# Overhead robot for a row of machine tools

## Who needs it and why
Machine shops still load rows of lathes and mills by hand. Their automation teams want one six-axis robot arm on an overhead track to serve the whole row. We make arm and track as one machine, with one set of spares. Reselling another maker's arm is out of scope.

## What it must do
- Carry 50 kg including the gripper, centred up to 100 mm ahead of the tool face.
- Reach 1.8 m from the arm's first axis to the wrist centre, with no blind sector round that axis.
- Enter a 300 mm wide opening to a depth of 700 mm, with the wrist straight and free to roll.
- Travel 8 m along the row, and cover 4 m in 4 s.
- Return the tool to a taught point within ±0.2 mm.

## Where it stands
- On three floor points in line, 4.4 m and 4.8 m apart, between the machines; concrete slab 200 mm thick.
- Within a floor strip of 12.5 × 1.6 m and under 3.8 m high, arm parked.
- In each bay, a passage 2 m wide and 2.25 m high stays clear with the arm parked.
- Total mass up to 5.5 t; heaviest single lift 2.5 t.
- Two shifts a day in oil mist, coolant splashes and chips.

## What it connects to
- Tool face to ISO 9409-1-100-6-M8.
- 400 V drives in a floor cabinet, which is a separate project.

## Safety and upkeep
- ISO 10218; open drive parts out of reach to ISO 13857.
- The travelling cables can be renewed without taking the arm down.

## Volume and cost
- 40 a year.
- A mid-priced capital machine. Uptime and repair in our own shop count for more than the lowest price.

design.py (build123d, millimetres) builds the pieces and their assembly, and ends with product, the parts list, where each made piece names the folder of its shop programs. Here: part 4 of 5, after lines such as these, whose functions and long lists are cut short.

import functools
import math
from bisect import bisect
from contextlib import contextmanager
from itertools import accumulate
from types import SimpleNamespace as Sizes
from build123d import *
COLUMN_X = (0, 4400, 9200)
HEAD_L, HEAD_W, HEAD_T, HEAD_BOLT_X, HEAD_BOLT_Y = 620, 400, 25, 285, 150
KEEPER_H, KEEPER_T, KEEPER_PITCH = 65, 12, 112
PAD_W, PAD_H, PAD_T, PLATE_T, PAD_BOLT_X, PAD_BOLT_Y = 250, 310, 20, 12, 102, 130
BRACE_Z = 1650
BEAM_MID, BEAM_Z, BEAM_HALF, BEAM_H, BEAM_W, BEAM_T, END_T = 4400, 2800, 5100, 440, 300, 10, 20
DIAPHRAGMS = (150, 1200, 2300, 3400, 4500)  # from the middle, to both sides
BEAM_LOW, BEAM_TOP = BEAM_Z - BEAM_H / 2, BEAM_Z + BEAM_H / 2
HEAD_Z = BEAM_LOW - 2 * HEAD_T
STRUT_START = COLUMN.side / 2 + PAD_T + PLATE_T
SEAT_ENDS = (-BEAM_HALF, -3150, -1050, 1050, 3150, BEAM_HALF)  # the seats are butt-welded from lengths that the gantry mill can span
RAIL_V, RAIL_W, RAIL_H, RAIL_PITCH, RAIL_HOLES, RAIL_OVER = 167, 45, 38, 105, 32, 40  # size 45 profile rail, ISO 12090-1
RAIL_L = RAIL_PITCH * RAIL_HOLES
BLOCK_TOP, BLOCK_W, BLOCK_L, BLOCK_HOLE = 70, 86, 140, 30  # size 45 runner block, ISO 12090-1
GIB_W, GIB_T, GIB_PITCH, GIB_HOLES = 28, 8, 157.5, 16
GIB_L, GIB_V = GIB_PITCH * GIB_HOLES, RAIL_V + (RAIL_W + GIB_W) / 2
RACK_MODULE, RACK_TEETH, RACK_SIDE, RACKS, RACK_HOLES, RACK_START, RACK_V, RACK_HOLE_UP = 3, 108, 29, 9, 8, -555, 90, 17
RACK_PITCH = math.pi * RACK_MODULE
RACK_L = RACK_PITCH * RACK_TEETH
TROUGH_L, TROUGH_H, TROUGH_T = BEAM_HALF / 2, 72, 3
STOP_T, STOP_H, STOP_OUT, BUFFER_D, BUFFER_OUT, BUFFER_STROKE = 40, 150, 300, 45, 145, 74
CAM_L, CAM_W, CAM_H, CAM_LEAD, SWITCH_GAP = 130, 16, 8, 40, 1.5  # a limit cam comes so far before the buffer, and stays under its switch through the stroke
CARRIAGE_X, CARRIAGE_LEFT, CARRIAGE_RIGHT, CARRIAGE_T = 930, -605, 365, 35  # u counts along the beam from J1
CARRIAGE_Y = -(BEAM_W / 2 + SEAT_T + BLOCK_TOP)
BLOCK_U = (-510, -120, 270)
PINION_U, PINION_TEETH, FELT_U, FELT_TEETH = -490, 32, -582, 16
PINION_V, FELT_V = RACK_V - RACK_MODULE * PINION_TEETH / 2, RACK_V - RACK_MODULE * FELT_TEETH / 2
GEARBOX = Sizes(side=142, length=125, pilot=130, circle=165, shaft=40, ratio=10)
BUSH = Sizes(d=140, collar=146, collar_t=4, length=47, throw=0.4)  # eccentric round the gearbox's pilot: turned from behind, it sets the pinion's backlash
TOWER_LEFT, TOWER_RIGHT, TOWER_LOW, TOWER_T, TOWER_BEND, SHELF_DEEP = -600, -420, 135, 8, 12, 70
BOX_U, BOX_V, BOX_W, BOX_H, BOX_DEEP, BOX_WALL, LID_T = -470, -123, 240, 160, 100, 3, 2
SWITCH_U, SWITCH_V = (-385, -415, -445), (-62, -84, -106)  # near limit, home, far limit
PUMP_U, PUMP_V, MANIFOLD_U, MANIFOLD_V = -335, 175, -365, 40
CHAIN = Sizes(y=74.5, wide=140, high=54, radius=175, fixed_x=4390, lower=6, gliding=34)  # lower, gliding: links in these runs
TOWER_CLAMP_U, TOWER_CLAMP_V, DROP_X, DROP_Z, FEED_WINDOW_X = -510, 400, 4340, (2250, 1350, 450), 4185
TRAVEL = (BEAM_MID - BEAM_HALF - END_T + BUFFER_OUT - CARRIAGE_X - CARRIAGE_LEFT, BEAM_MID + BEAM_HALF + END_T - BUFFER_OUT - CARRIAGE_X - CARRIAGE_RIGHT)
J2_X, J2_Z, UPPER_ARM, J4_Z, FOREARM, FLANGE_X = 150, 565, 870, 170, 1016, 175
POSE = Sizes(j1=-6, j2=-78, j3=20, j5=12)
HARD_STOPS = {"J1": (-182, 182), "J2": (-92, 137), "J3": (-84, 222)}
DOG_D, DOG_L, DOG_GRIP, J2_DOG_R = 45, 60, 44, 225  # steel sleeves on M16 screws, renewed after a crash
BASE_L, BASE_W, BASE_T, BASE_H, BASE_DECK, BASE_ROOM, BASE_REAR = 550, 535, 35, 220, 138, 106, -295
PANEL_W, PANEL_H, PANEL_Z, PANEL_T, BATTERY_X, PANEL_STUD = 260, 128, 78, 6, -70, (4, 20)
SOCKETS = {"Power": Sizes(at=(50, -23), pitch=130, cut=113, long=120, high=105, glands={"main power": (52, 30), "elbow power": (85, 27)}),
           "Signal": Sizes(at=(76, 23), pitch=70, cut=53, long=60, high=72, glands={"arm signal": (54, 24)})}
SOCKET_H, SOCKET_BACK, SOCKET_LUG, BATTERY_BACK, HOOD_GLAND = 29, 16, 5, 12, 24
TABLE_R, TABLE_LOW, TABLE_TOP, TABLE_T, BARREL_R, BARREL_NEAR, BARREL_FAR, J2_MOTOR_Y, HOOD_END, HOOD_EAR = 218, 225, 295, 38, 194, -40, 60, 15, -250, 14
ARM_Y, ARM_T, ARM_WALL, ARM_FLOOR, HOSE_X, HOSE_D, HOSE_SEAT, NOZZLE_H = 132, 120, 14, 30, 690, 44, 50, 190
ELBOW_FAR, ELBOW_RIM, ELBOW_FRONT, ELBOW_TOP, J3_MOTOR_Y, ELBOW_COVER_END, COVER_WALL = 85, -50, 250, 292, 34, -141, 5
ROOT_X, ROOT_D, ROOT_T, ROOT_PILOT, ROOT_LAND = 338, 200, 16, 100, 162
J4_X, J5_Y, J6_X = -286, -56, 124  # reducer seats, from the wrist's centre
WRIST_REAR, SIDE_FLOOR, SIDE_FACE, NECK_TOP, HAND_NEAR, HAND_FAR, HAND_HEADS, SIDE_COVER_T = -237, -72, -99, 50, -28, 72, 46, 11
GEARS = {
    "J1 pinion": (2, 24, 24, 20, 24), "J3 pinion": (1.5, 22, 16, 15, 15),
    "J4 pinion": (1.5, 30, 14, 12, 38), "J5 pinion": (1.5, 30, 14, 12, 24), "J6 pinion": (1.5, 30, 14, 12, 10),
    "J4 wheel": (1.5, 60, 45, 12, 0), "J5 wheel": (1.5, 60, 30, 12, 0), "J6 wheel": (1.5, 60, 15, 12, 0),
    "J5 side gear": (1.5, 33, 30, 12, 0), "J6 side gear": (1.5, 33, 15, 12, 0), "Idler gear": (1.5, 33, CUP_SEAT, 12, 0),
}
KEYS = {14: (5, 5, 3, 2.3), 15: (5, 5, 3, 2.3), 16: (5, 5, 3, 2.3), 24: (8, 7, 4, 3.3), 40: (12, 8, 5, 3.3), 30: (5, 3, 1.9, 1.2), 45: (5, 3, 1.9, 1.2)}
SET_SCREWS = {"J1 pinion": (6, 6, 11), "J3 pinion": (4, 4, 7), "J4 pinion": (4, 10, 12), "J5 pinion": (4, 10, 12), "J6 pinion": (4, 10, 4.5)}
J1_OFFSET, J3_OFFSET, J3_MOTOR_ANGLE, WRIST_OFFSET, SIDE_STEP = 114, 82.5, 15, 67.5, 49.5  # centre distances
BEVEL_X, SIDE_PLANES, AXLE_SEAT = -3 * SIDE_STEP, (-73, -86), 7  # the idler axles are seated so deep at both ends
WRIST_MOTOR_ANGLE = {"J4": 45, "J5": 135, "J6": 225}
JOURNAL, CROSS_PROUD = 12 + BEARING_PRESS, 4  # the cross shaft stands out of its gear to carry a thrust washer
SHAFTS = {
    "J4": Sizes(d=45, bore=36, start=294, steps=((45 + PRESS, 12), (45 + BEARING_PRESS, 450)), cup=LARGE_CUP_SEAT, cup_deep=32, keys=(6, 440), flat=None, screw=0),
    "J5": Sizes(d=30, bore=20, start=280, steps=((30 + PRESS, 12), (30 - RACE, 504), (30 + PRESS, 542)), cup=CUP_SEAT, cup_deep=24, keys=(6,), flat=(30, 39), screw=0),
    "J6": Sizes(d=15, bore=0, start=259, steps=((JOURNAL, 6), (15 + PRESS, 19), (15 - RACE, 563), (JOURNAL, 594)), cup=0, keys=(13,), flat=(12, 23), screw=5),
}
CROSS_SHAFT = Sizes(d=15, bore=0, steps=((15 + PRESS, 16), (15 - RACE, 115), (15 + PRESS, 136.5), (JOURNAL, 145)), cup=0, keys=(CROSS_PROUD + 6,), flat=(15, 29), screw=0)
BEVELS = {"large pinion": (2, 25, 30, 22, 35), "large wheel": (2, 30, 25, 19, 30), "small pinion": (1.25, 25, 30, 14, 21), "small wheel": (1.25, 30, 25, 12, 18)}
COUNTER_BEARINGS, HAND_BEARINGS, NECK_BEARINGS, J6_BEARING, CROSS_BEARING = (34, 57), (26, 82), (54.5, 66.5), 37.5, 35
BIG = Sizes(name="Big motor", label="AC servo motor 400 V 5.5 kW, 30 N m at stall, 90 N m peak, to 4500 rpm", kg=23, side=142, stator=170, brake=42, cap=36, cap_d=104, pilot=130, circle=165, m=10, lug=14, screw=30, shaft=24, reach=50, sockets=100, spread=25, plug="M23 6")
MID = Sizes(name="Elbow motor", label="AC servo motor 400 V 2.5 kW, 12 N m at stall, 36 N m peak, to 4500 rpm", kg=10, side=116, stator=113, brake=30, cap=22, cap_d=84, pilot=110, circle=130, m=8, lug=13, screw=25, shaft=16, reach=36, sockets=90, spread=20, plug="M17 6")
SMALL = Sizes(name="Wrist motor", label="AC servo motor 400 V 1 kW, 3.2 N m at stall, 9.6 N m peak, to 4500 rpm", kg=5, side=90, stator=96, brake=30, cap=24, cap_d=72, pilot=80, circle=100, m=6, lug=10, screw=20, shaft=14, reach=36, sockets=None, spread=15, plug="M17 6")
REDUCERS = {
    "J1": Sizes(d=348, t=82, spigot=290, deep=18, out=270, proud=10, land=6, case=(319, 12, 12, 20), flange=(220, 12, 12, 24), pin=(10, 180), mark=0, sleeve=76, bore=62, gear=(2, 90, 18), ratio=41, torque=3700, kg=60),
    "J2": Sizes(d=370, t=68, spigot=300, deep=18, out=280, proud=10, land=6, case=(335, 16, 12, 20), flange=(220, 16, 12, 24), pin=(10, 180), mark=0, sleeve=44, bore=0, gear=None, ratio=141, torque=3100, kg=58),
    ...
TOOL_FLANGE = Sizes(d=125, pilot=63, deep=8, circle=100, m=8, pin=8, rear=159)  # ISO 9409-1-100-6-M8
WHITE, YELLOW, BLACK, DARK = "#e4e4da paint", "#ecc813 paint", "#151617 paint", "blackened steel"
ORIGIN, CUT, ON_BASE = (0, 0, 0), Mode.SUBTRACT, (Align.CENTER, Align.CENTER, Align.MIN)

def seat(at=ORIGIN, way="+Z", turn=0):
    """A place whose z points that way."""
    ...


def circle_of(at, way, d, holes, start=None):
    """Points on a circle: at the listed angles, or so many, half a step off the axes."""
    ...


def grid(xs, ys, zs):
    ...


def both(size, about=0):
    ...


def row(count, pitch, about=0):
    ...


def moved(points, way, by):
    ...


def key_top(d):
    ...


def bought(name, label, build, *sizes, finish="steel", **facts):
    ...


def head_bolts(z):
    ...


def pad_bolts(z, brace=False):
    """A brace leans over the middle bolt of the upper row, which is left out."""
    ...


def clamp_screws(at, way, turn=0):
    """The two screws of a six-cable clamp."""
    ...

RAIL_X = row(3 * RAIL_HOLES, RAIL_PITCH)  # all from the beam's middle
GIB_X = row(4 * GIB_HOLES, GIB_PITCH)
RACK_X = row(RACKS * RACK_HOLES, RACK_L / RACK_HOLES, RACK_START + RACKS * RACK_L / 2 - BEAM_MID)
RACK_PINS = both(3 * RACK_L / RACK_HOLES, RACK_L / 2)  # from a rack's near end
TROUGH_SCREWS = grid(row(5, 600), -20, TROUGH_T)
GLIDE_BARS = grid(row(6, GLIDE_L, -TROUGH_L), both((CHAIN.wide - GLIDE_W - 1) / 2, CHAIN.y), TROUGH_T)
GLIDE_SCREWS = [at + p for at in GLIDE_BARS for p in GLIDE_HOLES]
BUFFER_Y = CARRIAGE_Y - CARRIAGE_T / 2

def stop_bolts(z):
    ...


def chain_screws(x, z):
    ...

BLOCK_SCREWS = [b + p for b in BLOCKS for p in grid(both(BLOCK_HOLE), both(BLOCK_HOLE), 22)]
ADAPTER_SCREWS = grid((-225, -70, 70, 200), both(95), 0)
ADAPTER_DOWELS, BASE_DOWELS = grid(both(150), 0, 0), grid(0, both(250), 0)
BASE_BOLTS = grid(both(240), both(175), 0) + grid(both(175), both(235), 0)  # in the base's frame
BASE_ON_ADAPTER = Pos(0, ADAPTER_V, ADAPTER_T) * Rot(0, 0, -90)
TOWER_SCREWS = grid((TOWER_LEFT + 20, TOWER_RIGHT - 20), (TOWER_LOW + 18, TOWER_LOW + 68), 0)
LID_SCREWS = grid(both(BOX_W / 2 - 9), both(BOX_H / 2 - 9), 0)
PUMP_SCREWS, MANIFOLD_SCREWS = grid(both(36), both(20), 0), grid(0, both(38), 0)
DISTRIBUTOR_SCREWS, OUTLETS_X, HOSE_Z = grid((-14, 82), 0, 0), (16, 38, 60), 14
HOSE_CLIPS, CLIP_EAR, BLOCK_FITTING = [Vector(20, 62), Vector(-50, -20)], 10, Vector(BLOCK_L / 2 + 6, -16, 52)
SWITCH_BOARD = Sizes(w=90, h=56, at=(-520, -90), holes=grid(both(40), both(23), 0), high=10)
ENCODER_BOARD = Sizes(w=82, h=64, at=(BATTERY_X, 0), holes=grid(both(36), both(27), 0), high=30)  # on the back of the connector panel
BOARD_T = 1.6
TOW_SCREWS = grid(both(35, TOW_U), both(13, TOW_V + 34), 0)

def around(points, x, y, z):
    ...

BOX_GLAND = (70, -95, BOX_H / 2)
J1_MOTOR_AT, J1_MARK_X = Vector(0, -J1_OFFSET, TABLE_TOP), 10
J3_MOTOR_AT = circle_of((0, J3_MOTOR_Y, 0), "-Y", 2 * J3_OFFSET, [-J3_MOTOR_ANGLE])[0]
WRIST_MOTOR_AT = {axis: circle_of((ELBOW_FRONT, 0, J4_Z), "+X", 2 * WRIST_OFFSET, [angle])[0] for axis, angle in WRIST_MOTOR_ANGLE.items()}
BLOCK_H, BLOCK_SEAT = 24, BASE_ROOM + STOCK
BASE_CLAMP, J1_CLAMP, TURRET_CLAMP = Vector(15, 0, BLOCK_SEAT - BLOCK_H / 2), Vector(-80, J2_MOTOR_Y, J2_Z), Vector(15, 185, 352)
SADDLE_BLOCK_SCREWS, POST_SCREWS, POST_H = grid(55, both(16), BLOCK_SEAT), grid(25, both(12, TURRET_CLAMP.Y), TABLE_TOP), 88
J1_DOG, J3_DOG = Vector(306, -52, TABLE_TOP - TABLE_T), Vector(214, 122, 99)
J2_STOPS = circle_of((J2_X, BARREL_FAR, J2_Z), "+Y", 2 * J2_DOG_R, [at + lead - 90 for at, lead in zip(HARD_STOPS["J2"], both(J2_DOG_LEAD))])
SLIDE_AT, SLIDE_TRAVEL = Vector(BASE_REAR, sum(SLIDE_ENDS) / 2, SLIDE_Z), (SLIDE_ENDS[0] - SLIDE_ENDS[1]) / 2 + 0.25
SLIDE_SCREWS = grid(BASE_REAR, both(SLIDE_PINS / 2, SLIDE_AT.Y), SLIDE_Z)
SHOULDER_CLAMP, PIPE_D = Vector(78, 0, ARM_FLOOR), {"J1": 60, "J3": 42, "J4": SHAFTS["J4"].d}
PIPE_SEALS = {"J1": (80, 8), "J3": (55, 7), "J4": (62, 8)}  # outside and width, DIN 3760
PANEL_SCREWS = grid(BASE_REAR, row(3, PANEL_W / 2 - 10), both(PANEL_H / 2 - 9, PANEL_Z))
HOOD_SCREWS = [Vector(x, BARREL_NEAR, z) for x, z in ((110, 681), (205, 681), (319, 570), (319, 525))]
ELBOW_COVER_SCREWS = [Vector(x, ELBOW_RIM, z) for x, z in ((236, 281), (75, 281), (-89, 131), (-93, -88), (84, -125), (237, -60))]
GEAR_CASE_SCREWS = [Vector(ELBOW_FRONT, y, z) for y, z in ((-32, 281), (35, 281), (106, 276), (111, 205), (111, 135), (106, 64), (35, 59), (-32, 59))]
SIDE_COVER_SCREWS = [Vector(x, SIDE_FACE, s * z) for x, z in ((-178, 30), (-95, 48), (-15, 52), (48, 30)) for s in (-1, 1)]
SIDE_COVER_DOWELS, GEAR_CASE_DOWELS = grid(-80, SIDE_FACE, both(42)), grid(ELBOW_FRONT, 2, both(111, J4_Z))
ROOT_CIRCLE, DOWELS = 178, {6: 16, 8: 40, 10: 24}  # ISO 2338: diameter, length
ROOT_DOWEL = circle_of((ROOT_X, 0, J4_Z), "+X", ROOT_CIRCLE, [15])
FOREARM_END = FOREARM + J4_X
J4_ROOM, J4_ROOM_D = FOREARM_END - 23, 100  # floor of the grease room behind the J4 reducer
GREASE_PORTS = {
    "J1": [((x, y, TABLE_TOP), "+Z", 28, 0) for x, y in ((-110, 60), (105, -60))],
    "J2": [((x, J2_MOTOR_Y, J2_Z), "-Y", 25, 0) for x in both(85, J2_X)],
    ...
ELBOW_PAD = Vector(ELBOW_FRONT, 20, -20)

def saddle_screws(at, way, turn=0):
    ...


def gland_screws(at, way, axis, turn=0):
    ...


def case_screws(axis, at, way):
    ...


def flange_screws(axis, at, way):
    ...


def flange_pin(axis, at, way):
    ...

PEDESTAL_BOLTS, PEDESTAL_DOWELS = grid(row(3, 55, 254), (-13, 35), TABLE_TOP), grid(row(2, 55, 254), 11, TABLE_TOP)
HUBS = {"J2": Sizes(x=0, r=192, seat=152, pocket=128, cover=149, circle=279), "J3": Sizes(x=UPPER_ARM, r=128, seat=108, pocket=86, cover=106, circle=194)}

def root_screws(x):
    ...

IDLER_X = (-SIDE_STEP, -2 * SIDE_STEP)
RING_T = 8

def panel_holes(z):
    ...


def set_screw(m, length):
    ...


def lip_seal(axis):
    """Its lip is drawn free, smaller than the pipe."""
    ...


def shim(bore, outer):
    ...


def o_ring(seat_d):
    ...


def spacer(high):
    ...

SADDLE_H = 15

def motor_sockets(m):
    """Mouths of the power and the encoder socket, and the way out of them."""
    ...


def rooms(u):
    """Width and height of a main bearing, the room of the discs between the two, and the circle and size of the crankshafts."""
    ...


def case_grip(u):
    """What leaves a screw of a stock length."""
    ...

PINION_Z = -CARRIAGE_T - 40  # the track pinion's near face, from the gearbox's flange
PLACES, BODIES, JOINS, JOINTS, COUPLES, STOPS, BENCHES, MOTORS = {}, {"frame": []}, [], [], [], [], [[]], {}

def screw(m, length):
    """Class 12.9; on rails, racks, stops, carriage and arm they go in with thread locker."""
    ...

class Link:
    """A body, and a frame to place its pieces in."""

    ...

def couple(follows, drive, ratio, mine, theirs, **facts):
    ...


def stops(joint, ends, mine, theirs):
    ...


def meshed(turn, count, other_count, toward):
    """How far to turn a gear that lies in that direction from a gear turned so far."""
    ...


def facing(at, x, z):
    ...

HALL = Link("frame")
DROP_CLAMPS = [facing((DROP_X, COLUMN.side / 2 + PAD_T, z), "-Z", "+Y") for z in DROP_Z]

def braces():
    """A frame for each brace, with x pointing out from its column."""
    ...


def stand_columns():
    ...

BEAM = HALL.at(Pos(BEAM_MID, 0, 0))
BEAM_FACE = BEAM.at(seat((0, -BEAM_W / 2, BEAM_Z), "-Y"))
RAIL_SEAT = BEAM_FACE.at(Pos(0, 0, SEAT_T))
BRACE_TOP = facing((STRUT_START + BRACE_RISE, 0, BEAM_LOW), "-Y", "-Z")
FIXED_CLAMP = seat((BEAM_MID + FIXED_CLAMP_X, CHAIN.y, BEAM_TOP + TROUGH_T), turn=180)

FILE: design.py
def weld_beam():
    halves = both(BEAM_HALF / 2)

    def in_halves(link, pieces, places, way, *beside):
        """Each half is welded to the same half of what lies beside it, and the second to the first."""
        names = []
        for k in (0, 1):
            names += link.put(pieces[k % len(pieces)], places[k], way, weld=[b[k] for b in beside] + names)
        return names

    bottom = in_halves(BEAM, ["Bottom flange"], [Pos(x, 0, BEAM_LOW) for x in halves], "+Z")
    front = in_halves(BEAM_FACE, ["Vented web", "Beam web"], [Pos(x, 0, -BEAM_T) for x in halves], "+Z", bottom)
    for k, side in enumerate((-1, 1)):
        BEAM.put("Diaphragm", [seat((side * x - BEAM_T / 2, 0, BEAM_Z), "+X") for x in DIAPHRAGMS], "+Y", BEAM_W, weld=[bottom[k], front[k]])
    top = in_halves(BEAM, ["Near top flange", "Far top flange"], [Pos(0, 0, BEAM_TOP - BEAM_T)] * 2, "+Z", front)
    rear = in_halves(BEAM_FACE, ["Beam web"], [Pos(x, 0, -BEAM_W) for x in halves], "-Z", bottom, top)
    for k, (way, x) in enumerate((("-X", -BEAM_HALF - END_T), ("+X", BEAM_HALF))):
        BEAM.put("End plate", seat((x, 0, BEAM_Z), "+X"), way, weld=[bottom[k], front[k], top[k], rear[k]])
    lower, upper = [], []
    for a, b, name in zip(SEAT_ENDS, SEAT_ENDS[1:], ("Near", "Second", "Middle", "Fourth", "Far")):
        webs = front[a > 0:1 + (b > 0)]
        lower = BEAM_FACE.put(f"Lower {'end' if BEAM_HALF in (-a, b) else 'rail'} seat", seat(((a + b) / 2, -RAIL_V, 0), turn=180 * (b < 0)), weld=webs + lower)
        upper = BEAM_FACE.put(f"{name} upper seat", Pos((a + b) / 2, 0, 0), weld=webs + upper)
    under = lambda x: [plates[k] for k in (0, 1) if (x <= BEAM_MID, x >= BEAM_MID)[k] for plates in (front, bottom, rear)]
    for x in COLUMN_X:
        HALL.put("Beam pad", seat((x, 0, BEAM_LOW), "-Z"), "-Z", weld=under(x))
    for strut in braces():
        strut.put("Weld pad", BRACE_TOP, "-Z", weld=under(strut.point(BRACE_TOP.position)[0])[1:2])
    for u, v, travel in zip(SWITCH_U, SWITCH_V, (TRAVEL[0] + CAM_LEAD - CAM_L / 2, 0, TRAVEL[1] - CAM_LEAD + CAM_L / 2)):
        x = CARRIAGE_X + u + travel - BEAM_MID
        BEAM_FACE.put("Switch cam", Pos(x, v, 0), weld=[front[x > 0]])


def raise_beam():
    with HALL.bench("beam"):
        weld_beam()
    for x in COLUMN_X:
        HALL.at(Pos(x, 0, 0)).screws(16, 45, head_bolts(HEAD_Z), "-Z")
        keeper = HALL.at(seat((x, -HEAD_W / 2, HEAD_Z + HEAD_T / 2), "-Y"))
        keeper.put("Keeper plate")
        keeper.screws(12, 30, grid(row(6, KEEPER_PITCH), 0, KEEPER_T))
    for k, strut in enumerate(braces()):
        ends = [strut.at(seat((STRUT_START - PLATE_T, 0, BRACE_Z), "+X")), strut.at(BRACE_TOP * Pos(0, 0, PAD_T))]
        with strut.bench(f"brace {k + 1}", "+Y", 400):
            tube = strut.put("Brace tube", facing((STRUT_START, 0, BRACE_Z), (1, 0, 1), "-Y"))
            for end in ends:
                end.put("Brace plate", way="-Z", weld=tube)
        for end in ends:
            end.all_round(screw(16, 30), pad_bolts(PLATE_T, brace=True), travel=34)
    RAIL_SEAT.put("Middle rail", [Pos(0, v, 0) for v in both(RAIL_V)])
    RAIL_SEAT.put("End rail", [Pos(0, v, 0) * Rot(0, 0, turn) * Pos(RAIL_L, 0, 0) for turn in (180, 0) for v in both(RAIL_V)])
    RAIL_SEAT.put("Rail gib", [Pos(x, GIB_V, 0) for x in row(4, GIB_L)])
    RAIL_SEAT.put("Gib screw", [Pos(x, GIB_V, GIB_T) for x in GIB_X])
    RAIL_SEAT.screws(12, 35, grid(RAIL_X, both(RAIL_V), 21))
    racks = [RAIL_SEAT.at(Pos(RACK_START - BEAM_MID + k * RACK_L, RACK_V, 0)) for k in range(RACKS)]
    names = [link.put("Rack")[0] for link in racks]
    RAIL_SEAT.screws(8, 35, grid(RACK_X, RACK_V + RACK_HOLE_UP, 20))
    for link, name in zip(racks, names):
        fit_dowels(link, 8, grid(RACK_PINS, RACK_HOLE_UP, 6), "+Z", name)
    for k, x in enumerate(row(4, TROUGH_L)):
        length = BEAM.at(Pos(x, 0, BEAM_TOP))
        length.put(("Near", "Feed", "Far", "Far")[k] + " trough")
        length.put("Chain guide", Pos(0, 0, TROUGH_T))
        length.screws(6, 16, moved(TROUGH_SCREWS, "+Z", TROUGH_T))
    BEAM.put("Glide bar", [Pos(p) for p in moved(GLIDE_BARS, "+Z", BEAM_TOP)])
    BEAM.screws(6, 30, moved(GLIDE_SCREWS, "+Z", BEAM_TOP + 18))


def fit_stops():
    """The travel is from buffer to buffer; the limit switches stop the carriage before them, and their stroke is no joint"""
    stops("track", TRAVEL, "Carriage plate-1", ["Buffer-1", "Buffer-2"])
    for way, side in (("-X", -1), ("+X", 1)):
        inner = side * (BEAM_HALF + END_T)
        outer, bracket = inner + side * STOP_T, seat((inner + (side - 1) * STOP_T / 2, 0, BEAM_Z), "+X")
        with BEAM.bench(f"stop {way}", way):
            plate = BEAM.put("Stop bracket", bracket)
            ribs = [Pos(inner, 0, z + side * PLATE_T / 2) * Rot(0, 90 + 90 * side, 0) for z in both(46, BEAM_Z)]
            BEAM.put("Stop rib", ribs, (-side, 0, 0), weld=plate)
        BEAM.screws(12, 55, [(outer, p.X, BEAM_Z + p.Y) for p in stop_bolts(0)], way)
        stop = BEAM.at(facing((inner, BUFFER_Y, BEAM_Z), "+Y", (-side, 0, 0)))
        with stop.bench(f"buffer {way}", travel=220):
            stop.put("Buffer")
            stop.put("Buffer nut", travel=160)
        stop.put("Buffer nut", seat((0, 0, -STOP_T), "-Z"), "-Z")


# ---------------------------------------------------------------- Drives
def fit_motor(axis, link, m, pinion=None, turn=0, encoder="encoder"):
    """The link's frame is the motor's flange; turn is that of the rotor and its pinion, whose set screw goes in with thread locker."""
    spun = link.spinner(f"{axis} motor").at(Rot(0, 0, turn))
    with link.bench(f"{axis} motor", travel=130):
        parts = {part: link.copy(f"{m.name} {part}") for part in ("housing", "stator", "brake", encoder)}
        rotor = spun.copy(f"{m.name} rotor")
        link.step([*parts.values(), rotor, *(link.copy(f"{m.name} bearing", Pos(0, 0, z)) for z in (2, m.stator - 14))])
        link.put(o_ring(m.pilot), Pos(0, 0, -3), "-Z")
        hub = spun.at(seat((0, 0, -6), "-Z"))
        gear = pinion and hub.put(pinion)[0]
        if pinion:
            size, length, z = SET_SCREWS[pinion]
            lock = bought(f"Set screw M{size}x{length}", f"ISO4026 M{size}x{length}", set_screw, size, length, finish=DARK)
            hub.put(lock, seat((key_top(m.shaft) + length, 0, z), "+X"), "+X", 20)
    link.screws(m.m, m.screw, circle_of((0, 0, m.lug), "+Z", m.circle, 4))
    MOTORS[axis] = Sizes(link=link, sizes=m, housing=parts["housing"], sockets=parts["housing" if m.sockets else encoder], rotor=rotor, pinion=gear)
    return MOTORS[axis]


def fit_reducer(axis, link, out, driver, turn=0, cups=(), carrier=None):
    """Link and out carry case and output, each with its frame at the seat of the case; driver is the body of the input.
    An O-ring seals the spigot. Flange sealant seals the output's face and isn't drawn, and discs and cranks don't move in their carrier"""
    u, name = REDUCERS[axis], f"{axis} reducer"
    r, spun, inside = rooms(u), Link(driver, link.frame * Rot(0, 0, turn)), Link(carrier or out.body, out.frame)
    with link.bench(name, travel=200):
        parts = [link.copy(f"{name} case"), out.copy(f"{name} output"), spun.copy(f"{name} input"), out.copy(f"{name} lip seal"), inside.copy(f"{name} carrier")]
        parts += [link.copy(f"{name} main bearing", Pos(0, 0, z)) for z in (-u.deep, r.z1)]
        parts += [inside.copy(f"{name} disc", Pos(0, 0, z) * Rot(0, 0, a)) for z, a in ((r.z0 + 0.5, 0), ((r.z0 + r.z1 + 1) / 2, 120))]
        link.step(parts + [inside.copy(f"{name} crank", Pos(p)) for p in circle_of(ORIGIN, "+Z", r.circle, 3, 0)])
        link.put(o_ring(u.spigot), Pos(0, 0, -3), "-Z")
        for z, way in cups:
            spun.put("Needle cup", Pos(0, 0, z), way, press=[f"{name} input-1"])
    link.screws(u.case[2], case_grip(u) + u.case[3], case_screws(axis, (0, 0, case_grip(u)), "+Z"))


def plug_ports(link, room):
    for at, way, *_ in GREASE_PORTS[room]:
        link.put("Grease plug", seat(at, way), way, 60)


def fit_dowels(link, d, points, way, host):
    """Pressed in to half their length."""
    link.put(f"Dowel {d}", [seat(p, way) for p in moved(points, way, -DOWELS[d] / 2)], way, 40, press=[host])


def fit_clocking_pin(link, d, pilot, at, way, host):
    """A diamond pin, pressed in to half its length, with its lands square to the line from the pilot."""
    link.put(f"Diamond pin {d}", facing(at, at - Vector(pilot), way) * Pos(0, 0, -DOWELS[d] / 2), way, 40, press=[host])


def fit_flange_pin(axis, link, pilot, way, host):
    """It is pressed into the bare link on the bench, and slides into the reducer's output, so that no press force passes the main bearings."""
    fit_clocking_pin(link, REDUCERS[axis].pin[0], pilot, *flange_pin(axis, pilot, way), way, host)


def fit_pin_pair(link, pieces, feet, way, host):
    """A dowel and a diamond pin, whose lands stand square to the line between the two."""
    for piece, foot in zip(pieces, feet):
        link.put(piece, facing(foot, feet[1] - feet[0], way), way, press=[host])


def fit_clamp(link, piece, screws, m, length):
    name = link.put(piece, travel=60)[0]
    link.screws(m, length, screws)
    return Sizes(name=name, link=link)


def track_clamp(link, length):
    return fit_clamp(link, "Cable clamp", clamp_screws((0, 0, CHAIN.high / 2 + 15), "+Z"), 6, length)


def fit_board(link, piece, board):
    post = bought(f"{piece} spacer", f"hexagon spacer M3 x {board.high}, male and female", spacer, board.high, finish="brass", material="brass C360")
    link.put(post, [Pos(p) for p in board.holes], travel=40)
    link.put(piece, Pos(0, 0, board.high), travel=130)
    link.screws(3, 6, moved(board.holes, "+Z", board.high + BOARD_T))


# ---------------------------------------------------------------- Carriage
CARRIAGE = Link("carriage", seat((CARRIAGE_X, CARRIAGE_Y, BEAM_Z), "-Y"))
FRONT = CARRIAGE.at(Pos(0, 0, CARRIAGE_T))
BOX = FRONT.at(facing((BOX_U, BOX_V, 0), "+Z", "+Y"))
DISTRIBUTOR = CARRIAGE.at(seat((MANIFOLD_U, MANIFOLD_V, 0), "-Z"))
CLAMPS = {}


def on_rack(u, count):
    """The turn of a pinion at u whose teeth fall into the rack's gaps."""
    return 90 + (CARRIAGE_X + u - RACK_START) / RACK_PITCH % 1 * 360 / count

def build_carriage():
    JOINTS.insert(0, {"name": "track", "type": "slide", "on": "frame", "moves": "carriage", "at": CARRIAGE.point(ORIGIN), "axis": [1, 0, 0], "range": list(TRAVEL)})
    for u in BLOCK_U[::-1]:
        CARRIAGE.put("Runner block", [seat((u, v, -BLOCK_TOP), turn=180 * (v < 0)) for v in both(RAIL_V)], "-X", CARRIAGE_X + u + 850)
    felt = FRONT.spinner("felt pinion", (FELT_U, FELT_V, PINION_Z - 14))
    with FRONT.bench("carriage"):
        CARRIAGE.put("Carriage plate")
        fit_pin_pair(FRONT, ("Dowel", "Diamond pin 16"), moved(ADAPTER_DOWELS, "-Z", 20), "+Z", "Carriage plate-1")
        FRONT.step([FRONT.copy("Felt pinion axle", Pos(FELT_U, FELT_V, -CARRIAGE_T)), felt.copy("Felt pinion", seat((FELT_U, FELT_V, PINION_Z - 27.2), "+Z", on_rack(FELT_U, FELT_TEETH)))], "-Z")
        DISTRIBUTOR.put("Oil distributor")
        DISTRIBUTOR.screws(6, 30, moved(DISTRIBUTOR_SCREWS, "+Z", 20))
        for name, at in zip(("upper hose", "lower hose"), HOSE_CLIPS):
            CLAMPS[name] = fit_clamp(CARRIAGE.at(seat(at, "-Z")), "Hose clip", [(0, CLIP_EAR, 4)], 4, 10)
    CARRIAGE.screws(10, 35, BLOCK_SCREWS)
    FRONT.put("Proximity switch", [Pos(u, v, 0) for u, v in zip(SWITCH_U, SWITCH_V)])
    fit_board(FRONT.at(Pos(*SWITCH_BOARD.at, 0)), "Switch board", SWITCH_BOARD)
    FRONT.step([FRONT.copy("Oil pump", Pos(PUMP_U, PUMP_V, 0)), FRONT.copy("Oil tank", seat((PUMP_U, PUMP_V + 58, 46), "+Y"))])
    FRONT.screws(6, 16, around(PUMP_SCREWS, PUMP_U, PUMP_V, 6))
    FRONT.put("Oil manifold", Pos(MANIFOLD_U, MANIFOLD_V, 0))
    FRONT.screws(6, 30, around(MANIFOLD_SCREWS, MANIFOLD_U, MANIFOLD_V, 20))
    drive = FRONT.at(Pos(PINION_U, PINION_V, 0))  # rack and pinions lie open, above the 2700 that a person reaches (ISO 13857)
    spun = drive.spinner("track pinion").at(Rot(0, 0, on_rack(PINION_U, PINION_TEETH)))
    drive.put("Gearbox bush", seat((-BUSH.throw, 0, 0), "-Z"))
    with drive.bench("track gearbox"):
        drive.step([drive.copy("Track gearbox housing"), spun.copy("Track gearbox output"), Link("track motor", drive.frame).copy("Track gearbox input", Rot(0, 0, 90))])
        spun.put("Track pinion", Pos(0, 0, PINION_Z - 28), "-Z", press=["Track gearbox output-1"])
    drive.screws(10, 35, circle_of((0, 0, 15), "+Z", GEARBOX.circle, 4))
    fit_motor("track", drive.at(seat((0, 0, GEARBOX.length), "+Z", 90)), BIG, encoder="red encoder")
    couple("track pinion", "track", 360 / (RACK_PITCH * PINION_TEETH), "Track pinion-1", "Rack-1", unit=True)
    couple("felt pinion", "track", 360 / (RACK_PITCH * FELT_TEETH), "Felt pinion-1", "Rack-1", unit=True)
    couple("track motor", "track pinion", GEARBOX.ratio, "Track gearbox input-1", "Track gearbox output-1", unit=True)
    with FRONT.bench("adapter"):
        FRONT.put("Adapter plate")
        fit_pin_pair(FRONT.at(BASE_ON_ADAPTER), ("Dowel", "Diamond pin 16"), moved(BASE_DOWELS, "-Z", 24), "+Z", "Adapter plate-1")
    FRONT.screws(16, 50, moved(ADAPTER_SCREWS, "+Z", 22))
    with FRONT.bench("junction box", travel=420):
        BOX.put("Junction box")
        BOX.put("Box gland", Pos(*BOX_GLAND))


def fit_chain():
    CLAMPS["fixed"] = track_clamp(HALL.at(FIXED_CLAMP), 55)
    HALL.step([HALL.copy("Energy chain"), Link("carriage").copy("Chain moving end")])
    HALL.put(screw(6, 16), [seat(p) for p in chain_screws(CHAIN.fixed_x, BEAM_TOP + TROUGH_T + 4)], travel=150, then="+Y")  # over the trough's rear wall, under the chain's upper run
    FRONT.put("Cable tower", travel=350)
    FRONT.screws(8, 25, moved(TOWER_SCREWS, "+Z", TOWER_T))
    FRONT.screws(6, 16, moved(TOW_SCREWS, "+Z", TOWER_T))
    for k, place in enumerate(DROP_CLAMPS):
        CLAMPS[f"column {k + 1}"] = track_clamp(HALL.at(place), 55)
    CLAMPS["tower"] = track_clamp(FRONT.at(seat((TOWER_CLAMP_U, TOWER_CLAMP_V, TOWER_T), "+Z", 90)), 50)
    FRONT.put("Box lid", Pos(BOX_U, BOX_V, BOX_DEEP), travel=320)
    FRONT.screws(6, 110, around(LID_SCREWS, BOX_U, BOX_V, BOX_DEEP + LID_T))


# ---------------------------------------------------------------- Arm
BASE = FRONT.at(BASE_ON_ADAPTER)
RANGES = {axis: [at - posed for at in HARD_STOPS[axis]] for axis, posed in (("J1", POSE.j1), ("J2", POSE.j2), ("J3", POSE.j2 + POSE.j3))}
TURRET = BASE.hinge("J1", "turret", (0, 0, TABLE_LOW), "+Z", Rot(0, 0, POSE.j1), range=RANGES["J1"])
SHOULDER = TURRET.hinge("J2", "upper arm", (J2_X, BARREL_FAR, J2_Z), "+Y", Pos(J2_X, 0, J2_Z) * Rot(0, POSE.j2, 0), range=RANGES["J2"])
ELBOW = SHOULDER.hinge("J3", "forearm", (0, ELBOW_FAR, UPPER_ARM), "-Y", Pos(0, 0, UPPER_ARM) * Rot(0, -POSE.j2 - POSE.j3, 0), range=RANGES["J3"])
WRIST = ELBOW.hinge("J4", "wrist", (FOREARM_END, 0, J4_Z), "+X", Pos(FOREARM, 0, J4_Z), range=both(360))
HAND = WRIST.hinge("J5", "hand", ORIGIN, "-Y", Rot(0, -POSE.j5, 0), range=both(125, -POSE.j5))
TOOL = HAND.hinge("J6", "flange", (J6_X, 0, 0), "+X", range=both(360))
ARM = SHOULDER.at(facing((0, ARM_Y, 0), "+Z", "+Y"))
PANEL = BASE.at(facing((BASE_REAR, 0, PANEL_Z), "-Y", "-X"))
OPEN_CLAMPS = []


def open_clamp(name, link, piece, *screws, way="+Z"):
    """Its screws go in once the harness lies in it."""
    CLAMPS[name] = Sizes(name=link.put(piece, way=way)[0], link=link)
    OPEN_CLAMPS.append((CLAMPS[name], screws or (6, 40, saddle_screws((0, 0, 2 * SADDLE_H), "+Z"))))


def fit_dogs(link, points, way):
    dogs = link.put("Stop dog", [seat(p, way) for p in points], way)
    link.screws(16, 70, moved(points, way, DOG_GRIP), way)
    return dogs


def build_base():
    """The turret lies upside down for its reducer and the base."""
    TURRET.put("Turret")
    TURRET.put("J1 cable pipe", seat((0, 0, TABLE_TOP), "-Z"), "-Z", 160, press=["Turret-1"])
    fit_pin_pair(TURRET, ("Dowel", "Diamond pin 16"), moved(PEDESTAL_DOWELS, "-Z", 22), "+Z", "Turret-1")
    TURRET.put("Shoulder housing")
    TURRET.screws(20, 70, moved(PEDESTAL_BOLTS, "-Z", TABLE_T), "-Z")
    plug_ports(TURRET, "J1")
    plug_ports(TURRET, "J2")
    fit_dogs(TURRET, [J1_DOG], "-Z")
    open_clamp("J1", TURRET.at(seat(J1_CLAMP, "-Y", 90)), "Main saddle")
    fit_reducer("J1", TURRET.at(seat((0, 0, TABLE_LOW), "-Z")), BASE.at(seat((0, 0, TABLE_LOW), "-Z")), "J1 centre gear")
    with BASE.bench("base", "-Z"):
        BASE.put("Base")
        fit_flange_pin("J1", BASE, (0, 0, BASE_DECK - 5), "+Z", "Base-1")
        BASE.put(lip_seal("J1"), Pos(0, 0, BASE_DECK - 5 - PIPE_SEALS["J1"][1]), press=["Base-1"])
        BASE.put("Saddle block", Pos(0, 0, BLOCK_SEAT - BLOCK_H), "-Z", 120)
        BASE.screws(6, 35, moved(SADDLE_BLOCK_SCREWS, "-Z", BLOCK_H), "-Z")
        open_clamp("base", BASE.at(seat(BASE_CLAMP, "-X", -90)), "Main saddle", way="-X")
    BASE.screws(12, 45, flange_screws("J1", (0, 0, BASE_ROOM + 3), "-Z"), "-Z")
    JOINTS.append({"name": "J1 stop", "type": "slide", "on": BASE.body, "moves": "J1 stop", "at": BASE.point(SLIDE_AT), "axis": BASE.way("-Y"), "range": both(SLIDE_TRAVEL)})
    slide = Link("J1 stop", BASE.frame).put("Stop slide", facing(SLIDE_AT, "-Y", "-X") * Pos(0, 0, 0.1), "-X")
    pins = BASE.put("Shoulder screw", [seat(p, "-X") for p in SLIDE_SCREWS], "-X", 60)
    stops("J1 stop", both(SLIDE_TRAVEL), slide[0], pins)  # near either end of J1 the turret's dog takes the slide along, to the end of its slot
    with PANEL.bench("connector panel"):
        PANEL.put("Connector panel")
        PANEL.put("Battery box", Pos(BATTERY_X, 0, PANEL_T))
        for name, socket in SOCKETS.items():
            PANEL.put(f"{name} socket", Pos(*socket.at, PANEL_T))
        PANEL.screws(4, 10, panel_holes(PANEL_T + SOCKET_LUG))
        PANEL.put("Earth stud", seat((*PANEL_STUD, 0), "-Z"), "-Z")
        fit_board(PANEL.at(seat((*ENCODER_BOARD.at, 0), "-Z")), "Encoder board", ENCODER_BOARD)
    BASE.screws(5, 16, moved(PANEL_SCREWS, "-X", PANEL_T), "-X")
    TURRET.spinner("J1 centre gear", (0, 0, TABLE_LOW))
    wheel, pinion = REDUCERS["J1"].gear[1], GEARS["J1 pinion"][1]
    motor = fit_motor("J1", TURRET.at(seat(J1_MOTOR_AT, "+Z", 180)), BIG, "J1 pinion", meshed(0, wheel, pinion, -90))
    couple("J1 centre gear", "J1", REDUCERS["J1"].ratio, "J1 reducer input-1", "J1 reducer output-1", unit=True)
    couple("J1 motor", "J1 centre gear", -wheel / pinion, motor.pinion, "J1 reducer input-1")
    TURRET.put("Saddle post", Pos(0, TURRET_CLAMP.Y, TABLE_TOP))
    TURRET.screws(6, 100, moved(POST_SCREWS, "+Z", POST_H))
    open_clamp("turret", TURRET.at(seat(TURRET_CLAMP, "-X")), "Elbow saddle")


def clamp_hub(axis):
    hub = ARM.at(Pos(HUBS[axis].x, 0, ARM_FLOOR))
    hub.put(f"{axis} clamp ring")
    return hub.screws(REDUCERS[axis].flange[2], 50, flange_screws(axis, (0, 0, RING_T), "+Z"))


def build_shoulder():
    fit_reducer("J2", TURRET.at(seat((J2_X, BARREL_FAR, J2_Z), "+Y")), ARM.at(Pos(0, 0, BARREL_FAR - ARM_Y)), "J2 motor", carrier=TURRET.spinner("J2 carrier", (J2_X, BARREL_FAR, J2_Z), "+Y").body)
    couple("J2 carrier", "J2", 1, "J2 reducer carrier-1", "J2 reducer output-1", unit=True)
    fit_motor("J2", TURRET.at(seat((J2_X, J2_MOTOR_Y, J2_Z), "-Y", -90)), BIG, turn=90)
    couple("J2 motor", "J2", -REDUCERS["J2"].ratio, "J2 reducer input-1", "J2 reducer output-1", unit=True)
    fixed = fit_dogs(TURRET, J2_STOPS, "+Y")
    with ARM.bench("upper arm"):
        ARM.put("Upper arm")
        for axis, hub in HUBS.items():
            fit_flange_pin(axis, ARM, (hub.x, 0, 6), "-Z", "Upper arm-1")
        ARM.put(lip_seal("J3"), seat((UPPER_ARM, 0, 6 + PIPE_SEALS["J3"][1]), "-Z"), "-Z", press=["Upper arm-1"])
        stops("J2", RANGES["J2"], *fit_dogs(ARM, [(J2_DOG_R, 0, 0)], "-Z"), fixed)
    clamp_hub("J2")
    open_clamp("shoulder", ARM.at(seat(SHOULDER_CLAMP)), "Elbow saddle")


def key_for(d):
    return "Shaft key" if d == 15 else "Tube key"


def keyed_shaft(link, piece, s, wheel):
    """The link's frame is the shaft's; the wheel sits over its first key."""
    shaft = link.put(piece)
    link.put(key_for(s.d), Pos(s.keys[0], 0, s.d / 2 - KEYS[s.d][2]), press=shaft)
    link.put(wheel, facing((s.keys[0] - 6, 0, 0), "+Z", "+X"), "-X", press=shaft)
    return shaft


def fit_bearing(number, inner, outer, place, way, shaft, housing, travel=100):
    """Place and way are in the frame of inner; outer is the other ring's body."""
    rings = inner.step([inner.copy(f"Bearing {number} inner", place), Link(outer, inner.frame).copy(f"Bearing {number} outer", place)], way, travel)
    JOINS.extend([[rings[0], shaft, "press"], [rings[1], housing, "press"]])


def build_elbow():
    ELBOW.put("Elbow casing")
    ELBOW.put("J3 cable pipe", seat((0, J3_MOTOR_Y, 0), "+Y"), "+Y", press=["Elbow casing-1"])
    fit_reducer("J3", ELBOW.at(seat((0, ELBOW_FAR, 0), "+Y")), ARM.at(Pos(UPPER_ARM, 0, ELBOW_FAR - ARM_Y)), "J3 centre gear")
    open_clamp("J3", ELBOW.at(seat((0, J3_MOTOR_Y, 0), "-Y", -J3_MOTOR_ANGLE)), "J3 gland", 5, 16, gland_screws((0, 0, 6), "+Z", "J3"))
    ELBOW.spinner("J3 centre gear", (0, ELBOW_FAR, 0), "-Y")
    wheel, pinion = REDUCERS["J3"].gear[1], GEARS["J3 pinion"][1]
    motor = fit_motor("J3", ELBOW.at(seat(J3_MOTOR_AT, "-Y", 180 - J3_MOTOR_ANGLE)), MID, "J3 pinion", meshed(0, wheel, pinion, -J3_MOTOR_ANGLE) + J3_MOTOR_ANGLE)
    couple("J3 centre gear", "J3", REDUCERS["J3"].ratio, "J3 reducer input-1", "J3 reducer output-1", unit=True)
    couple("J3 motor", "J3 centre gear", -wheel / pinion, motor.pinion, "J3 reducer input-1")
    plug_ports(ELBOW, "J3")
    ELBOW.put("Elbow bumper", seat(ELBOW_PAD, "+X"), "+X")
    stops("J3", RANGES["J3"], *fit_dogs(ELBOW, [J3_DOG], "+Y"), ["Upper arm-1"] * 2)


SHAFT = {axis: ELBOW.spinner(f"{axis} shaft", (ROOT_X, 0, J4_Z), "+X").at(Pos(s.start, 0, J4_Z)) for axis, s in SHAFTS.items()}


def along(axis, x):
    """A place on a forearm shaft, given by its x in the elbow's frame, with its own x toward key and flat."""
    return facing((x - SHAFTS[axis].start, 0, 0), "+Z", "+X")


def fit_shaft(axis):
    """It comes into the forearm from behind, with its wheel and its rear bearing."""
    link, start = SHAFT[axis], SHAFTS[axis].start
    with link.bench(f"{axis} shaft", "-X", 620):
        shaft = keyed_shaft(link, f"{axis} drive {'shaft' if axis == 'J6' else 'tube'}", SHAFTS[axis], f"{axis} wheel")
        if axis == "J6":
            fit_bearing(6901, link, "forearm", along(axis, start), "-X", shaft[0], "Gear case-1")
        elif axis == "J5":
            link.put("Needle cup", along(axis, start + 12), "-X", press=shaft)
            link.put("Large thrust washer", along(axis, start + 12), "+X", 560)
        else:
            link.put("Large needle cup", along(axis, start + 12), "-X", press=shaft)
            fit_bearing(6909, link, "forearm", along(axis, ROOT_X - 6), "+X", shaft[0], "Forearm-1", 430)


def build_forearm_tube():
    """The shafts go in from the outermost to the innermost, so that each one's rear end stands on the anvil while its bevel pinion is pressed on."""
    ELBOW.put("Forearm")
    plug_ports(ELBOW, "J4")
    ELBOW.put(lip_seal("J4"), seat((J4_ROOM - PIPE_SEALS["J4"][1], 0, J4_Z), "+X"), "+X", press=["Forearm-1"])
    fit_shaft("J4")
    tube = SHAFTS["J4"]
    SHAFT["J4"].put("Tube key", Pos(tube.keys[1], 0, tube.d / 2 - KEYS[tube.d][2]), "+Z", 4, "+X", press=["J4 drive tube-1"])
    fit_reducer("J4", ELBOW.at(seat((FOREARM_END, 0, J4_Z), "+X")), WRIST.at(seat((J4_X, 0, 0), "+X")), "J4 shaft", 90)
    couple("J4 shaft", "J4", REDUCERS["J4"].ratio, "J4 reducer input-1", "J4 reducer output-1", unit=True)
    fit_shaft("J5")
    apex = {axis: SHAFT[axis].at(along(axis, FOREARM + BEVEL_X) * Rot(180, 0, 0)) for axis in ("J5", "J6")}
    with apex["J5"].bench("J5 bevel pinion", "-Z"):
        pinion = apex["J5"].put("J5 bevel pinion", press=["J5 drive tube-1"])
        fit_bearing(6001, apex["J6"], "J5 shaft", Pos(0, 0, J6_BEARING), "+Z", "J6 drive shaft-1", pinion[0])
        apex["J5"].put(shim(40, 46), Pos(0, 0, NECK_BEARINGS[0]))
        for z in NECK_BEARINGS:
            fit_bearing(6908, apex["J5"], "wrist", Pos(0, 0, z), "+Z", pinion[0], "Wrist housing-1")
        apex["J5"].put("Circlip 40", Pos(0, 0, NECK_BEARINGS[1] + 12), snap=pinion)
        Link("wrist", apex["J5"].frame).put("Neck spacer", Pos(0, 0, NECK_BEARINGS[1] + 12))
    fit_shaft("J6")
    front = BEVELS["small pinion"][3]
    apex["J6"].put(shim(12, 17), Pos(0, 0, J6_BEARING), "-Z")
    apex["J6"].put("Neck bevel pinion", way="-Z", press=["J6 drive shaft-1"])
    apex["J6"].put("End washer", seat((0, 0, front), "-Z"), "-Z")
    apex["J6"].screws(5, 12, [(0, 0, front - 1.2)], "-Z")  # with thread locker; the flat takes the torque


def build_forearm():
    fit_pin_pair(ELBOW, ("Dowel 10", "Diamond pin 10"), moved(GEAR_CASE_DOWELS, "-X", DOWELS[10] / 2), "+X", "Elbow casing-1")
    with ELBOW.bench("gear case", "+X"):
        ELBOW.put("Gear case")
        plug_ports(ELBOW, "gear case")
        fit_clocking_pin(ELBOW, 6, (ROOT_X, 0, J4_Z), *ROOT_DOWEL, "+X", "Gear case-1")
        with ELBOW.bench("forearm tube", "+X"):  # on flange sealant, which isn't drawn
            build_forearm_tube()
        ELBOW.all_round(screw(8, 30), root_screws(ROOT_X + ROOT_T), "+X", "Y")
        for axis, angle in WRIST_MOTOR_ANGLE.items():
            wheel, pinion = GEARS[f"{axis} wheel"][1], GEARS[f"{axis} pinion"][1]
            motor = fit_motor(axis, ELBOW.at(seat(WRIST_MOTOR_AT[axis], "-X", 90)), SMALL, f"{axis} pinion", meshed(-90, wheel, pinion, -angle) - 90)
            couple(f"{axis} motor", f"{axis} shaft", wheel / pinion, motor.pinion, f"{axis} wheel-1")
    ELBOW.screws(8, 70, moved(GEAR_CASE_SCREWS, "+X", 54), "+X")


# The neck's pinions have a tooth a quarter pitch from the mesh; the hand's pinion turns with the side train, and against the hand with J5.
BEVEL_RATIO, BEVEL_PITCH = BEVELS["small wheel"][1] / BEVELS["small pinion"][1], 360 / BEVELS["small wheel"][1]
BEVEL_TURN = BEVEL_PITCH / 4
HAND_TURN = BEVEL_PITCH / 2 - (BEVEL_TURN + POSE.j5) / BEVEL_RATIO


def build_wrist():
    """Two trains of four equal gears lie under the side cover. Their teeth are odd in number, so all mesh with their keys toward +x; from there they are turned until the bevel gears mesh."""
    side, turned_by = WRIST.at(seat(way="-Y")), lambda k: Rot(0, 0, BEVEL_TURN * (-1) ** k)
    train = {axis: [side.spinner(f"{axis} {name}", (BEVEL_X + k * SIDE_STEP, 0, 6 - y)).at(Pos(BEVEL_X + k * SIDE_STEP, 0, 0) * turned_by(k)) for k, name in enumerate(("countershaft", "rear idler", "front idler"))]
             for axis, y in zip(("J5", "J6"), SIDE_PLANES)}
    sleeve, cross = (side.spinner(name, (0, 0, 50)).at(turned_by(3)) for name in ("J5 sleeve", "J6 cross shaft"))
    thrust_washers = lambda z, axes: side.put("Thrust washer", [Pos(-k * SIDE_STEP, 0, z + 0.05) for k in axes])
    with WRIST.bench("wrist", "+X"):
        housing = WRIST.put("Wrist housing")
        fit_flange_pin("J4", WRIST, (WRIST_REAR + 3, 0, 0), "-X", housing[0])
        counter, (inner, outer) = train["J5"][0], COUNTER_BEARINGS
        fit_bearing(6906, counter, "wrist", Pos(0, 0, inner), "+Z", "J5 bevel wheel-1", housing[0])
        side.put("Outer bearing spacer", Pos(BEVEL_X, 0, inner + 9))
        counter.put("Inner bearing spacer", Pos(0, 0, inner + 9))
        fit_bearing(6906, counter, "wrist", Pos(0, 0, outer), "+Z", "J5 bevel wheel-1", housing[0])
        side.put("Circlip 47", Pos(BEVEL_X, 0, outer + 9), snap=housing)
        with counter.bench("J5 countershaft", "-Z"):
            wheel = counter.put("J5 bevel wheel")
            counter.put("Needle cup", Pos(0, 0, BEVELS["large wheel"][3] + 1), "-Z", press=wheel)
            counter.put("Needle cup", Pos(0, 0, -SIDE_FLOOR), press=wheel)
            counter.put(shim(30, 35), Pos(0, 0, inner))
        counter.put("Countershaft spacer", Pos(0, 0, outer + 9))
        counter.put("Thrust washer", Pos(0, 0, BEVELS["small wheel"][4] + 0.05), "-Z")
        train["J6"][0].put("Neck bevel wheel", way="-Z", travel=170)
        side.put("Idler axle", [Pos(x, 0, -SIDE_FLOOR - AXLE_SEAT) for x in IDLER_X], press=housing)
        fit_pin_pair(WRIST, ("Dowel 6", "Diamond pin 6"), moved(SIDE_COVER_DOWELS, "+Y", DOWELS[6] / 2), "-Y", housing[0])
        plug_ports(WRIST, "neck")
    WRIST.screws(8, 25, flange_screws("J4", (WRIST_REAR + 17, 0, 0), "+X"), "+X")
    fit_reducer("J5", WRIST.at(seat((0, J5_Y, 0), "+Y")), HAND.at(seat((0, J5_Y, 0), "+Y")), "J5 sleeve", BEVEL_TURN, cups=((SIDE_FLOOR - 12 - J5_Y, "-Z"), (16, "+Z")))
    # The side gears are shrunk on, each while its shaft's other end is still open to a dolly.
    sleeve.put("J5 side gear", Pos(0, 0, -SIDE_PLANES[0]), press=["J5 reducer input-1"])
    with cross.bench("cross shaft"):
        shaft = keyed_shaft(cross.at(facing((0, 0, 12 + CROSS_PROUD - SIDE_PLANES[1]), "-Z", "+X")), "Cross shaft", CROSS_SHAFT, "J6 side gear")
    far_end = cross.at(Rot(180, 0, 0))
    far_end.put("Hand bevel pinion", press=shaft)
    far_end.put(shim(12, 17), Pos(0, 0, CROSS_BEARING))
    fit_bearing(6001, far_end, "hand", Pos(0, 0, CROSS_BEARING), "+Z", shaft[0], "Hand housing-1")
    couple("J5 sleeve", "J5", REDUCERS["J5"].ratio, "J5 reducer input-1", "J5 reducer output-1", unit=True)
    for axis, y, last, wheel in (("J5", SIDE_PLANES[0], sleeve, "J5 bevel wheel-1"), ("J6", SIDE_PLANES[1], cross, "Neck bevel wheel-1")):
        driver, stub = f"{axis} side gear-1", GEARS[f"{axis} side gear"][2]
        thrust_washers(-y - 1, (1, 2) if axis == "J5" else (1, 2, 3))
        for link in train[axis][::-1]:
            if link is train[axis][0]:
                link.put(key_for(stub), facing((stub / 2 - KEYS[stub][2], 0, 6 - y), "+Z", "+X"), "+X", 4, "+Z", press=[wheel])
                gear = link.put(f"{axis} side gear", Pos(0, 0, -y), press=[wheel])
            else:
                with link.bench(link.body):
                    gear = link.put("Idler gear", Pos(0, 0, -y))
                    link.put("Needle cup", Pos(0, 0, -y), press=gear)
            couple(link.body, last.body, -1, gear[0], driver)
            last, driver = link, gear[0]
        couple(f"{axis} shaft", last.body, BEVEL_RATIO, wheel.replace("wheel", "pinion"), wheel)
    thrust_washers(12 - SIDE_PLANES[1], range(3))  # the cross shaft's is picked for 0.1 of float
    side.put("Side cover", Pos(0, 0, -SIDE_FACE))  # on flange sealant, which isn't drawn
    plug_ports(side.at(Pos(0, 0, -SIDE_FACE)), "side cover")
    WRIST.screws(5, 16, moved(SIDE_COVER_SCREWS, "-Y", 6), "-Y")
    WRIST.put("Neck cap", seat((BEVEL_X, NECK_TOP, 0), "+Y"), "+Y", press=housing)


def build_hand():
    with HAND.bench("hand housing", "+Y", 170):
        housing = HAND.put("Hand housing")
        fit_flange_pin("J5", HAND, (0, HAND_NEAR + 3, 0), "-Y", housing[0])
    HAND.screws(6, 80, flange_screws("J5", (0, HAND_HEADS, 0), "+Y"), "+Y")
    plug_ports(HAND, "hand")
    spun, (front, rear) = HAND.spinner("J6 input", (100, 0, 0), "+X").at(seat(way="+X", turn=HAND_TURN)), HAND_BEARINGS
    with spun.bench("J6 input"):
        wheel = spun.put("Hand bevel wheel")
        spun.put(shim(20, 26), Pos(0, 0, front), travel=130)
        fit_bearing(6004, spun, "hand", Pos(0, 0, front), "+Z", wheel[0], housing[0], 130)
        spun.put("Hand spacer", Pos(0, 0, front + 12), travel=130)
        fit_bearing(6204, spun, "hand", Pos(0, 0, rear), "+Z", wheel[0], housing[0])
        spun.put("Shaft nut", Pos(0, 0, rear + 14))
    HAND.put("Circlip 47", seat((rear + 14, 0, 0), "+X"), "+X", snap=housing)
    fit_reducer("J6", HAND.at(seat((J6_X, 0, 0), "+X")), TOOL.at(seat((J6_X, 0, 0), "+X")), "J6 input", HAND_TURN)
    couple("J6 input", "J6", REDUCERS["J6"].ratio, "J6 reducer input-1", "J6 reducer output-1", unit=True)
    couple("J6 cross shaft", "J6 input", BEVEL_RATIO, "Hand bevel pinion-1", wheel[0])
    flange = TOOL.at(seat((TOOL_FLANGE.rear, 0, 0), "+X"))
    with flange.bench("tool flange", travel=100):
        flange.put("Tool flange")
        fit_clocking_pin(flange, REDUCERS["J6"].pin[0], (0, 0, 3), *flange_pin("J6", (0, 0, 3), "+Z"), "-Z", "Tool flange-1")
    flange.screws(8, 12, flange_screws("J6", (0, 0, 7), "+Z"))


def close_arm():
    """The harness is drawn in first, with its plugs on and with shoulder cover, grommets, hose and nozzle strung on it. Then its clamps are shut, and then the covers."""
    for clamp, screws in OPEN_CLAMPS:
        clamp.shut = clamp.link.screws(*screws)[0]
    for axis, piece in (("J2", "Shoulder cover"), ("J3", "Hose nozzle")):
        cover = ARM.at(Pos(HUBS[axis].x, 0, ARM_T))
        cover.put(piece)
        cover.screws(6, 16, circle_of((0, 0, 6), "+Z", HUBS[axis].circle, 6))
    ARM.put("Shoulder grommet", Pos(0, 0, ARM_T + 20), press=["Shoulder cover-1"])
    insert = ARM.at(Pos(HOSE_X, 0, ARM_T - 18))
    slit = insert.put("Cable insert", press=["Upper arm-1"])[0]
    CLAMPS["hose"] = Sizes(name=slit, link=insert, shut=slit)
    grommets = [ARM.put("Hose grommet", Pos(x, 0, z), press=[part])[0] for x, z, part in ((HOSE_X, ARM_T, "Upper arm-1"), (UPPER_ARM, ARM_T + NOZZLE_H, "Hose nozzle-1"))]
    ARM.put("Elbow hose", press=grommets)
    ELBOW.put("Elbow cover", way="-Y", travel=120)
    ELBOW.screws(6, 30, moved(ELBOW_COVER_SCREWS, "-Y", 19), "-Y")
    TURRET.put("Motor hood", way="-Y", travel=260)
    TURRET.screws(6, 25, moved(HOOD_SCREWS, "-Y", HOOD_EAR), "-Y")


stand_columns()
raise_beam()
build_carriage()
fit_stops()
with BASE.bench("arm"):
    build_base()
    build_shoulder()
    with ELBOW.bench("forearm and wrist", "-Y", 120):
        build_elbow()
        build_forearm()
        build_wrist()
        build_hand()
    ARM_JOINED = clamp_hub("J3")[0]
    close_arm()
BASE.all_round(screw(20, 70), moved(BASE_BOLTS, "+Z", BASE_T), travel=110)
fit_chain()
for plug, socket in SOCKETS.items():
    PANEL.put(f"{plug} plug", Pos(*socket.at, PANEL_T), press=[f"{plug} socket-1"])


# ================================================================ Wiring
# The floor cabinet (amplifiers with their fuses and overload trips, brake outputs, stop circuit) is left out: six cables end open at the foot of the middle column, and an earth wire behind each column.
# Rails from it: 400 V three-phase from one amplifier to each motor (J1, J2: 22 A; track: 15 A; J3: 9 A; J4 to J6: 2.4 A; three times that for seconds),
# 24 V for each brake (0.9 A) and for the switches (0.1 A), 5 V for the encoders (0.1 A each). 6 V from the battery box, fused on the encoder board, keeps the arm's counts.
# "main power" reaches the motors and brakes of J1 and J2 and the base's earth stud, "elbow power" those of J3 to J6, "arm signal" their encoders by way of the encoder board,
# "track power" and "track signal" the track motor, and "switches" the home switch and both limit switches, which open the stop circuit.
# The six roll in the chain and are wear parts. They end in the terminal box at its moving end, core for core opposite the six leads that go on to the carriage.
HARNESSES = []
ARM_AXES = {"J1": (4, 22), "J2": (4, 22), "J3": (1.5, 9), "J4": (0.75, 2.4), "J5": (0.75, 2.4), "J6": (0.75, 2.4)}  # mm2 and amps of the phases
FEEDS = {"main power": ("J1", "J2"), "elbow power": ("J3", "J4", "J5", "J6")}
IN_TRUNK = {4: 6, 1.5: 2.5}  # one size up in the jacketed cables, whose insulation bears less heat
SWITCH_NETS = ("NEAR", "HOME", "FAR")
FREE_LENGTHS = {  # of each run
    "Chain main power": [900, 900, 900, 1175, 5810],
    "Carriage main power": [690, 800],
    "Chain elbow power": [900, 900, 900, 1175, 5810],
    "Carriage elbow power": [670, 845],
    "Chain track power": [900, 900, 900, 1185, 5810],
    "Carriage track power": [645, 335],
    "Chain arm signal": [900, 900, 900, 1200, 5810],
    "Carriage arm signal": [640, 770],
    "Chain track signal": [900, 900, 900, 1220, 5810],
    "Carriage track signal": [640, 350],
    "Chain switches": [900, 900, 900, 1235, 5810],
    "Carriage switches": [640, 455, 85],
    "Near switch lead": [175],
    "Home switch lead": [140],
    "Far switch lead": [110],
    "Column 1 earth": [235],
    "Column 2 earth": [235],
    "Column 3 earth": [235],
    "Oil feed": [155],
    "Oil line": [400],
    "Oil to lower block 1": [350],
    "Oil to upper block 1": [160],
    "Oil to lower block 2": [255],
    "Oil to upper block 2": [360],
    "Oil to lower block 3": [295, 340],
    "Oil to upper block 3": [360, 390],
    "Signal jumper": [205],
    "Battery lead": [100],
    "Arm": [385, 430, 120, 355, 410, 535, 415, 405, 660, 685, 610, 640, 675, 940, 195, 200, 145, 190, 185, 180, 190, 115, 135],
}


def motor_cores(axis, mm2, amps):
    """Net, mm2, colour and amps, in the order of the motor's pins."""
    phases = [(f"{axis}_{phase}", mm2, colour, amps) for phase, colour in zip("UVW", ("red", "white", "black"))]
    return phases + [("PE", mm2, "green-yellow", 0), (f"{axis}_BRAKE", 0.5, "yellow", 0.9), ("BRAKE_0V", 0.5, "blue", 0.9)]


def encoder_cores(axis):
    return [("+5V", 0.14, "red", 0.1), ("GND", 0.14, "black", 0.1), (f"{axis}_A", 0.14, "white", 0.02), (f"{axis}_B", 0.14, "brown", 0.02), ("VBAT", 0.14, "orange", 0.001)]


CORES = {
    **{feed: [core for axis in axes for core in motor_cores(axis, IN_TRUNK.get(ARM_AXES[axis][0], ARM_AXES[axis][0]), ARM_AXES[axis][1])] + [("PE", 4, "green-yellow", 0)] * ("J1" in axes) for feed, axes in FEEDS.items()},
    "arm signal": [("+5V", 1.5, "red", 0.6), ("GND", 1.5, "black", 0.6)] + [core for axis in ARM_AXES for core in encoder_cores(axis)[2:4]],
    "track power": motor_cores("TRACK", 2.5, 15),
    "track signal": [(net, 0.25, colour, amps) for net, _, colour, amps in encoder_cores("TRACK")],
    "switches": [("+24V", 0.25, "brown", 0.1), ("0V", 0.25, "blue", 0.1)] + [(net, 0.25, colour, 0.02) for net, colour in zip(SWITCH_NETS, ("black", "white", "grey"))],
}

def end(link, on, by, at, out, **facts):
    return {"on": on, "by": by, "at": link.point(at), "out": link.way(out), **facts}


def hold(name, at, along):
    clamp = CLAMPS[name]
    return {"by": clamp.name, "at": clamp.link.point(at), "along": clamp.link.way(along), **({"after": clamp.shut} if hasattr(clamp, "shut") else {})}


def motor_end(axis, k):
    """k: 0 for the power socket, 1 for the encoder's."""
    motor = MOTORS[axis]
    mouths, out = motor_sockets(motor.sizes)
    return end(motor.link, motor.sockets, (motor.sizes.plug, "M12 5")[k], mouths[k], out)


def harness(name, after, ends, holds, runs, **contents):
    """runs: (from, to, points that lead it, further words)."""
    laid = [{"via": [a, length, *points, b], **facts} for (a, b, points, facts), length in zip(runs, FREE_LENGTHS.get(name, [0] * len(runs)))]
    HARNESSES.append({"name": name, **({"after": after} if after else {}), "ends": ends, "holds": holds, "runs": laid, **contents})


def cable(cores, d, a="a", b="b", first=1):
    pins = [[net, str(first + k), str(k + 1), f"{colour} {mm2} mm2", amps] for k, (net, mm2, colour, amps) in enumerate(cores)]
    return {"kind": f"{len(cores)}x{min(core[1] for core in cores)} screened robot cable", "d": d, "from": a, "to": b, "cores": pins}


def connector(feed, on, drawn, at, out):
    """A cable's contacts in its connector, rated as the smallest that carries a phase; at: from the middle of the socket's foot."""
    name, amps, mm2 = {"main power": ("Power", 70, 16), "elbow power": ("Power", 10, 2.5), "arm signal": ("Signal", 10, 2.5)}[feed]
    return end(PANEL, on, f"heavy-duty {len(CORES[feed])}", Vector(*SOCKETS[name].at, PANEL_T) + at, out, drawn=drawn, amps=amps, mm2=mm2)
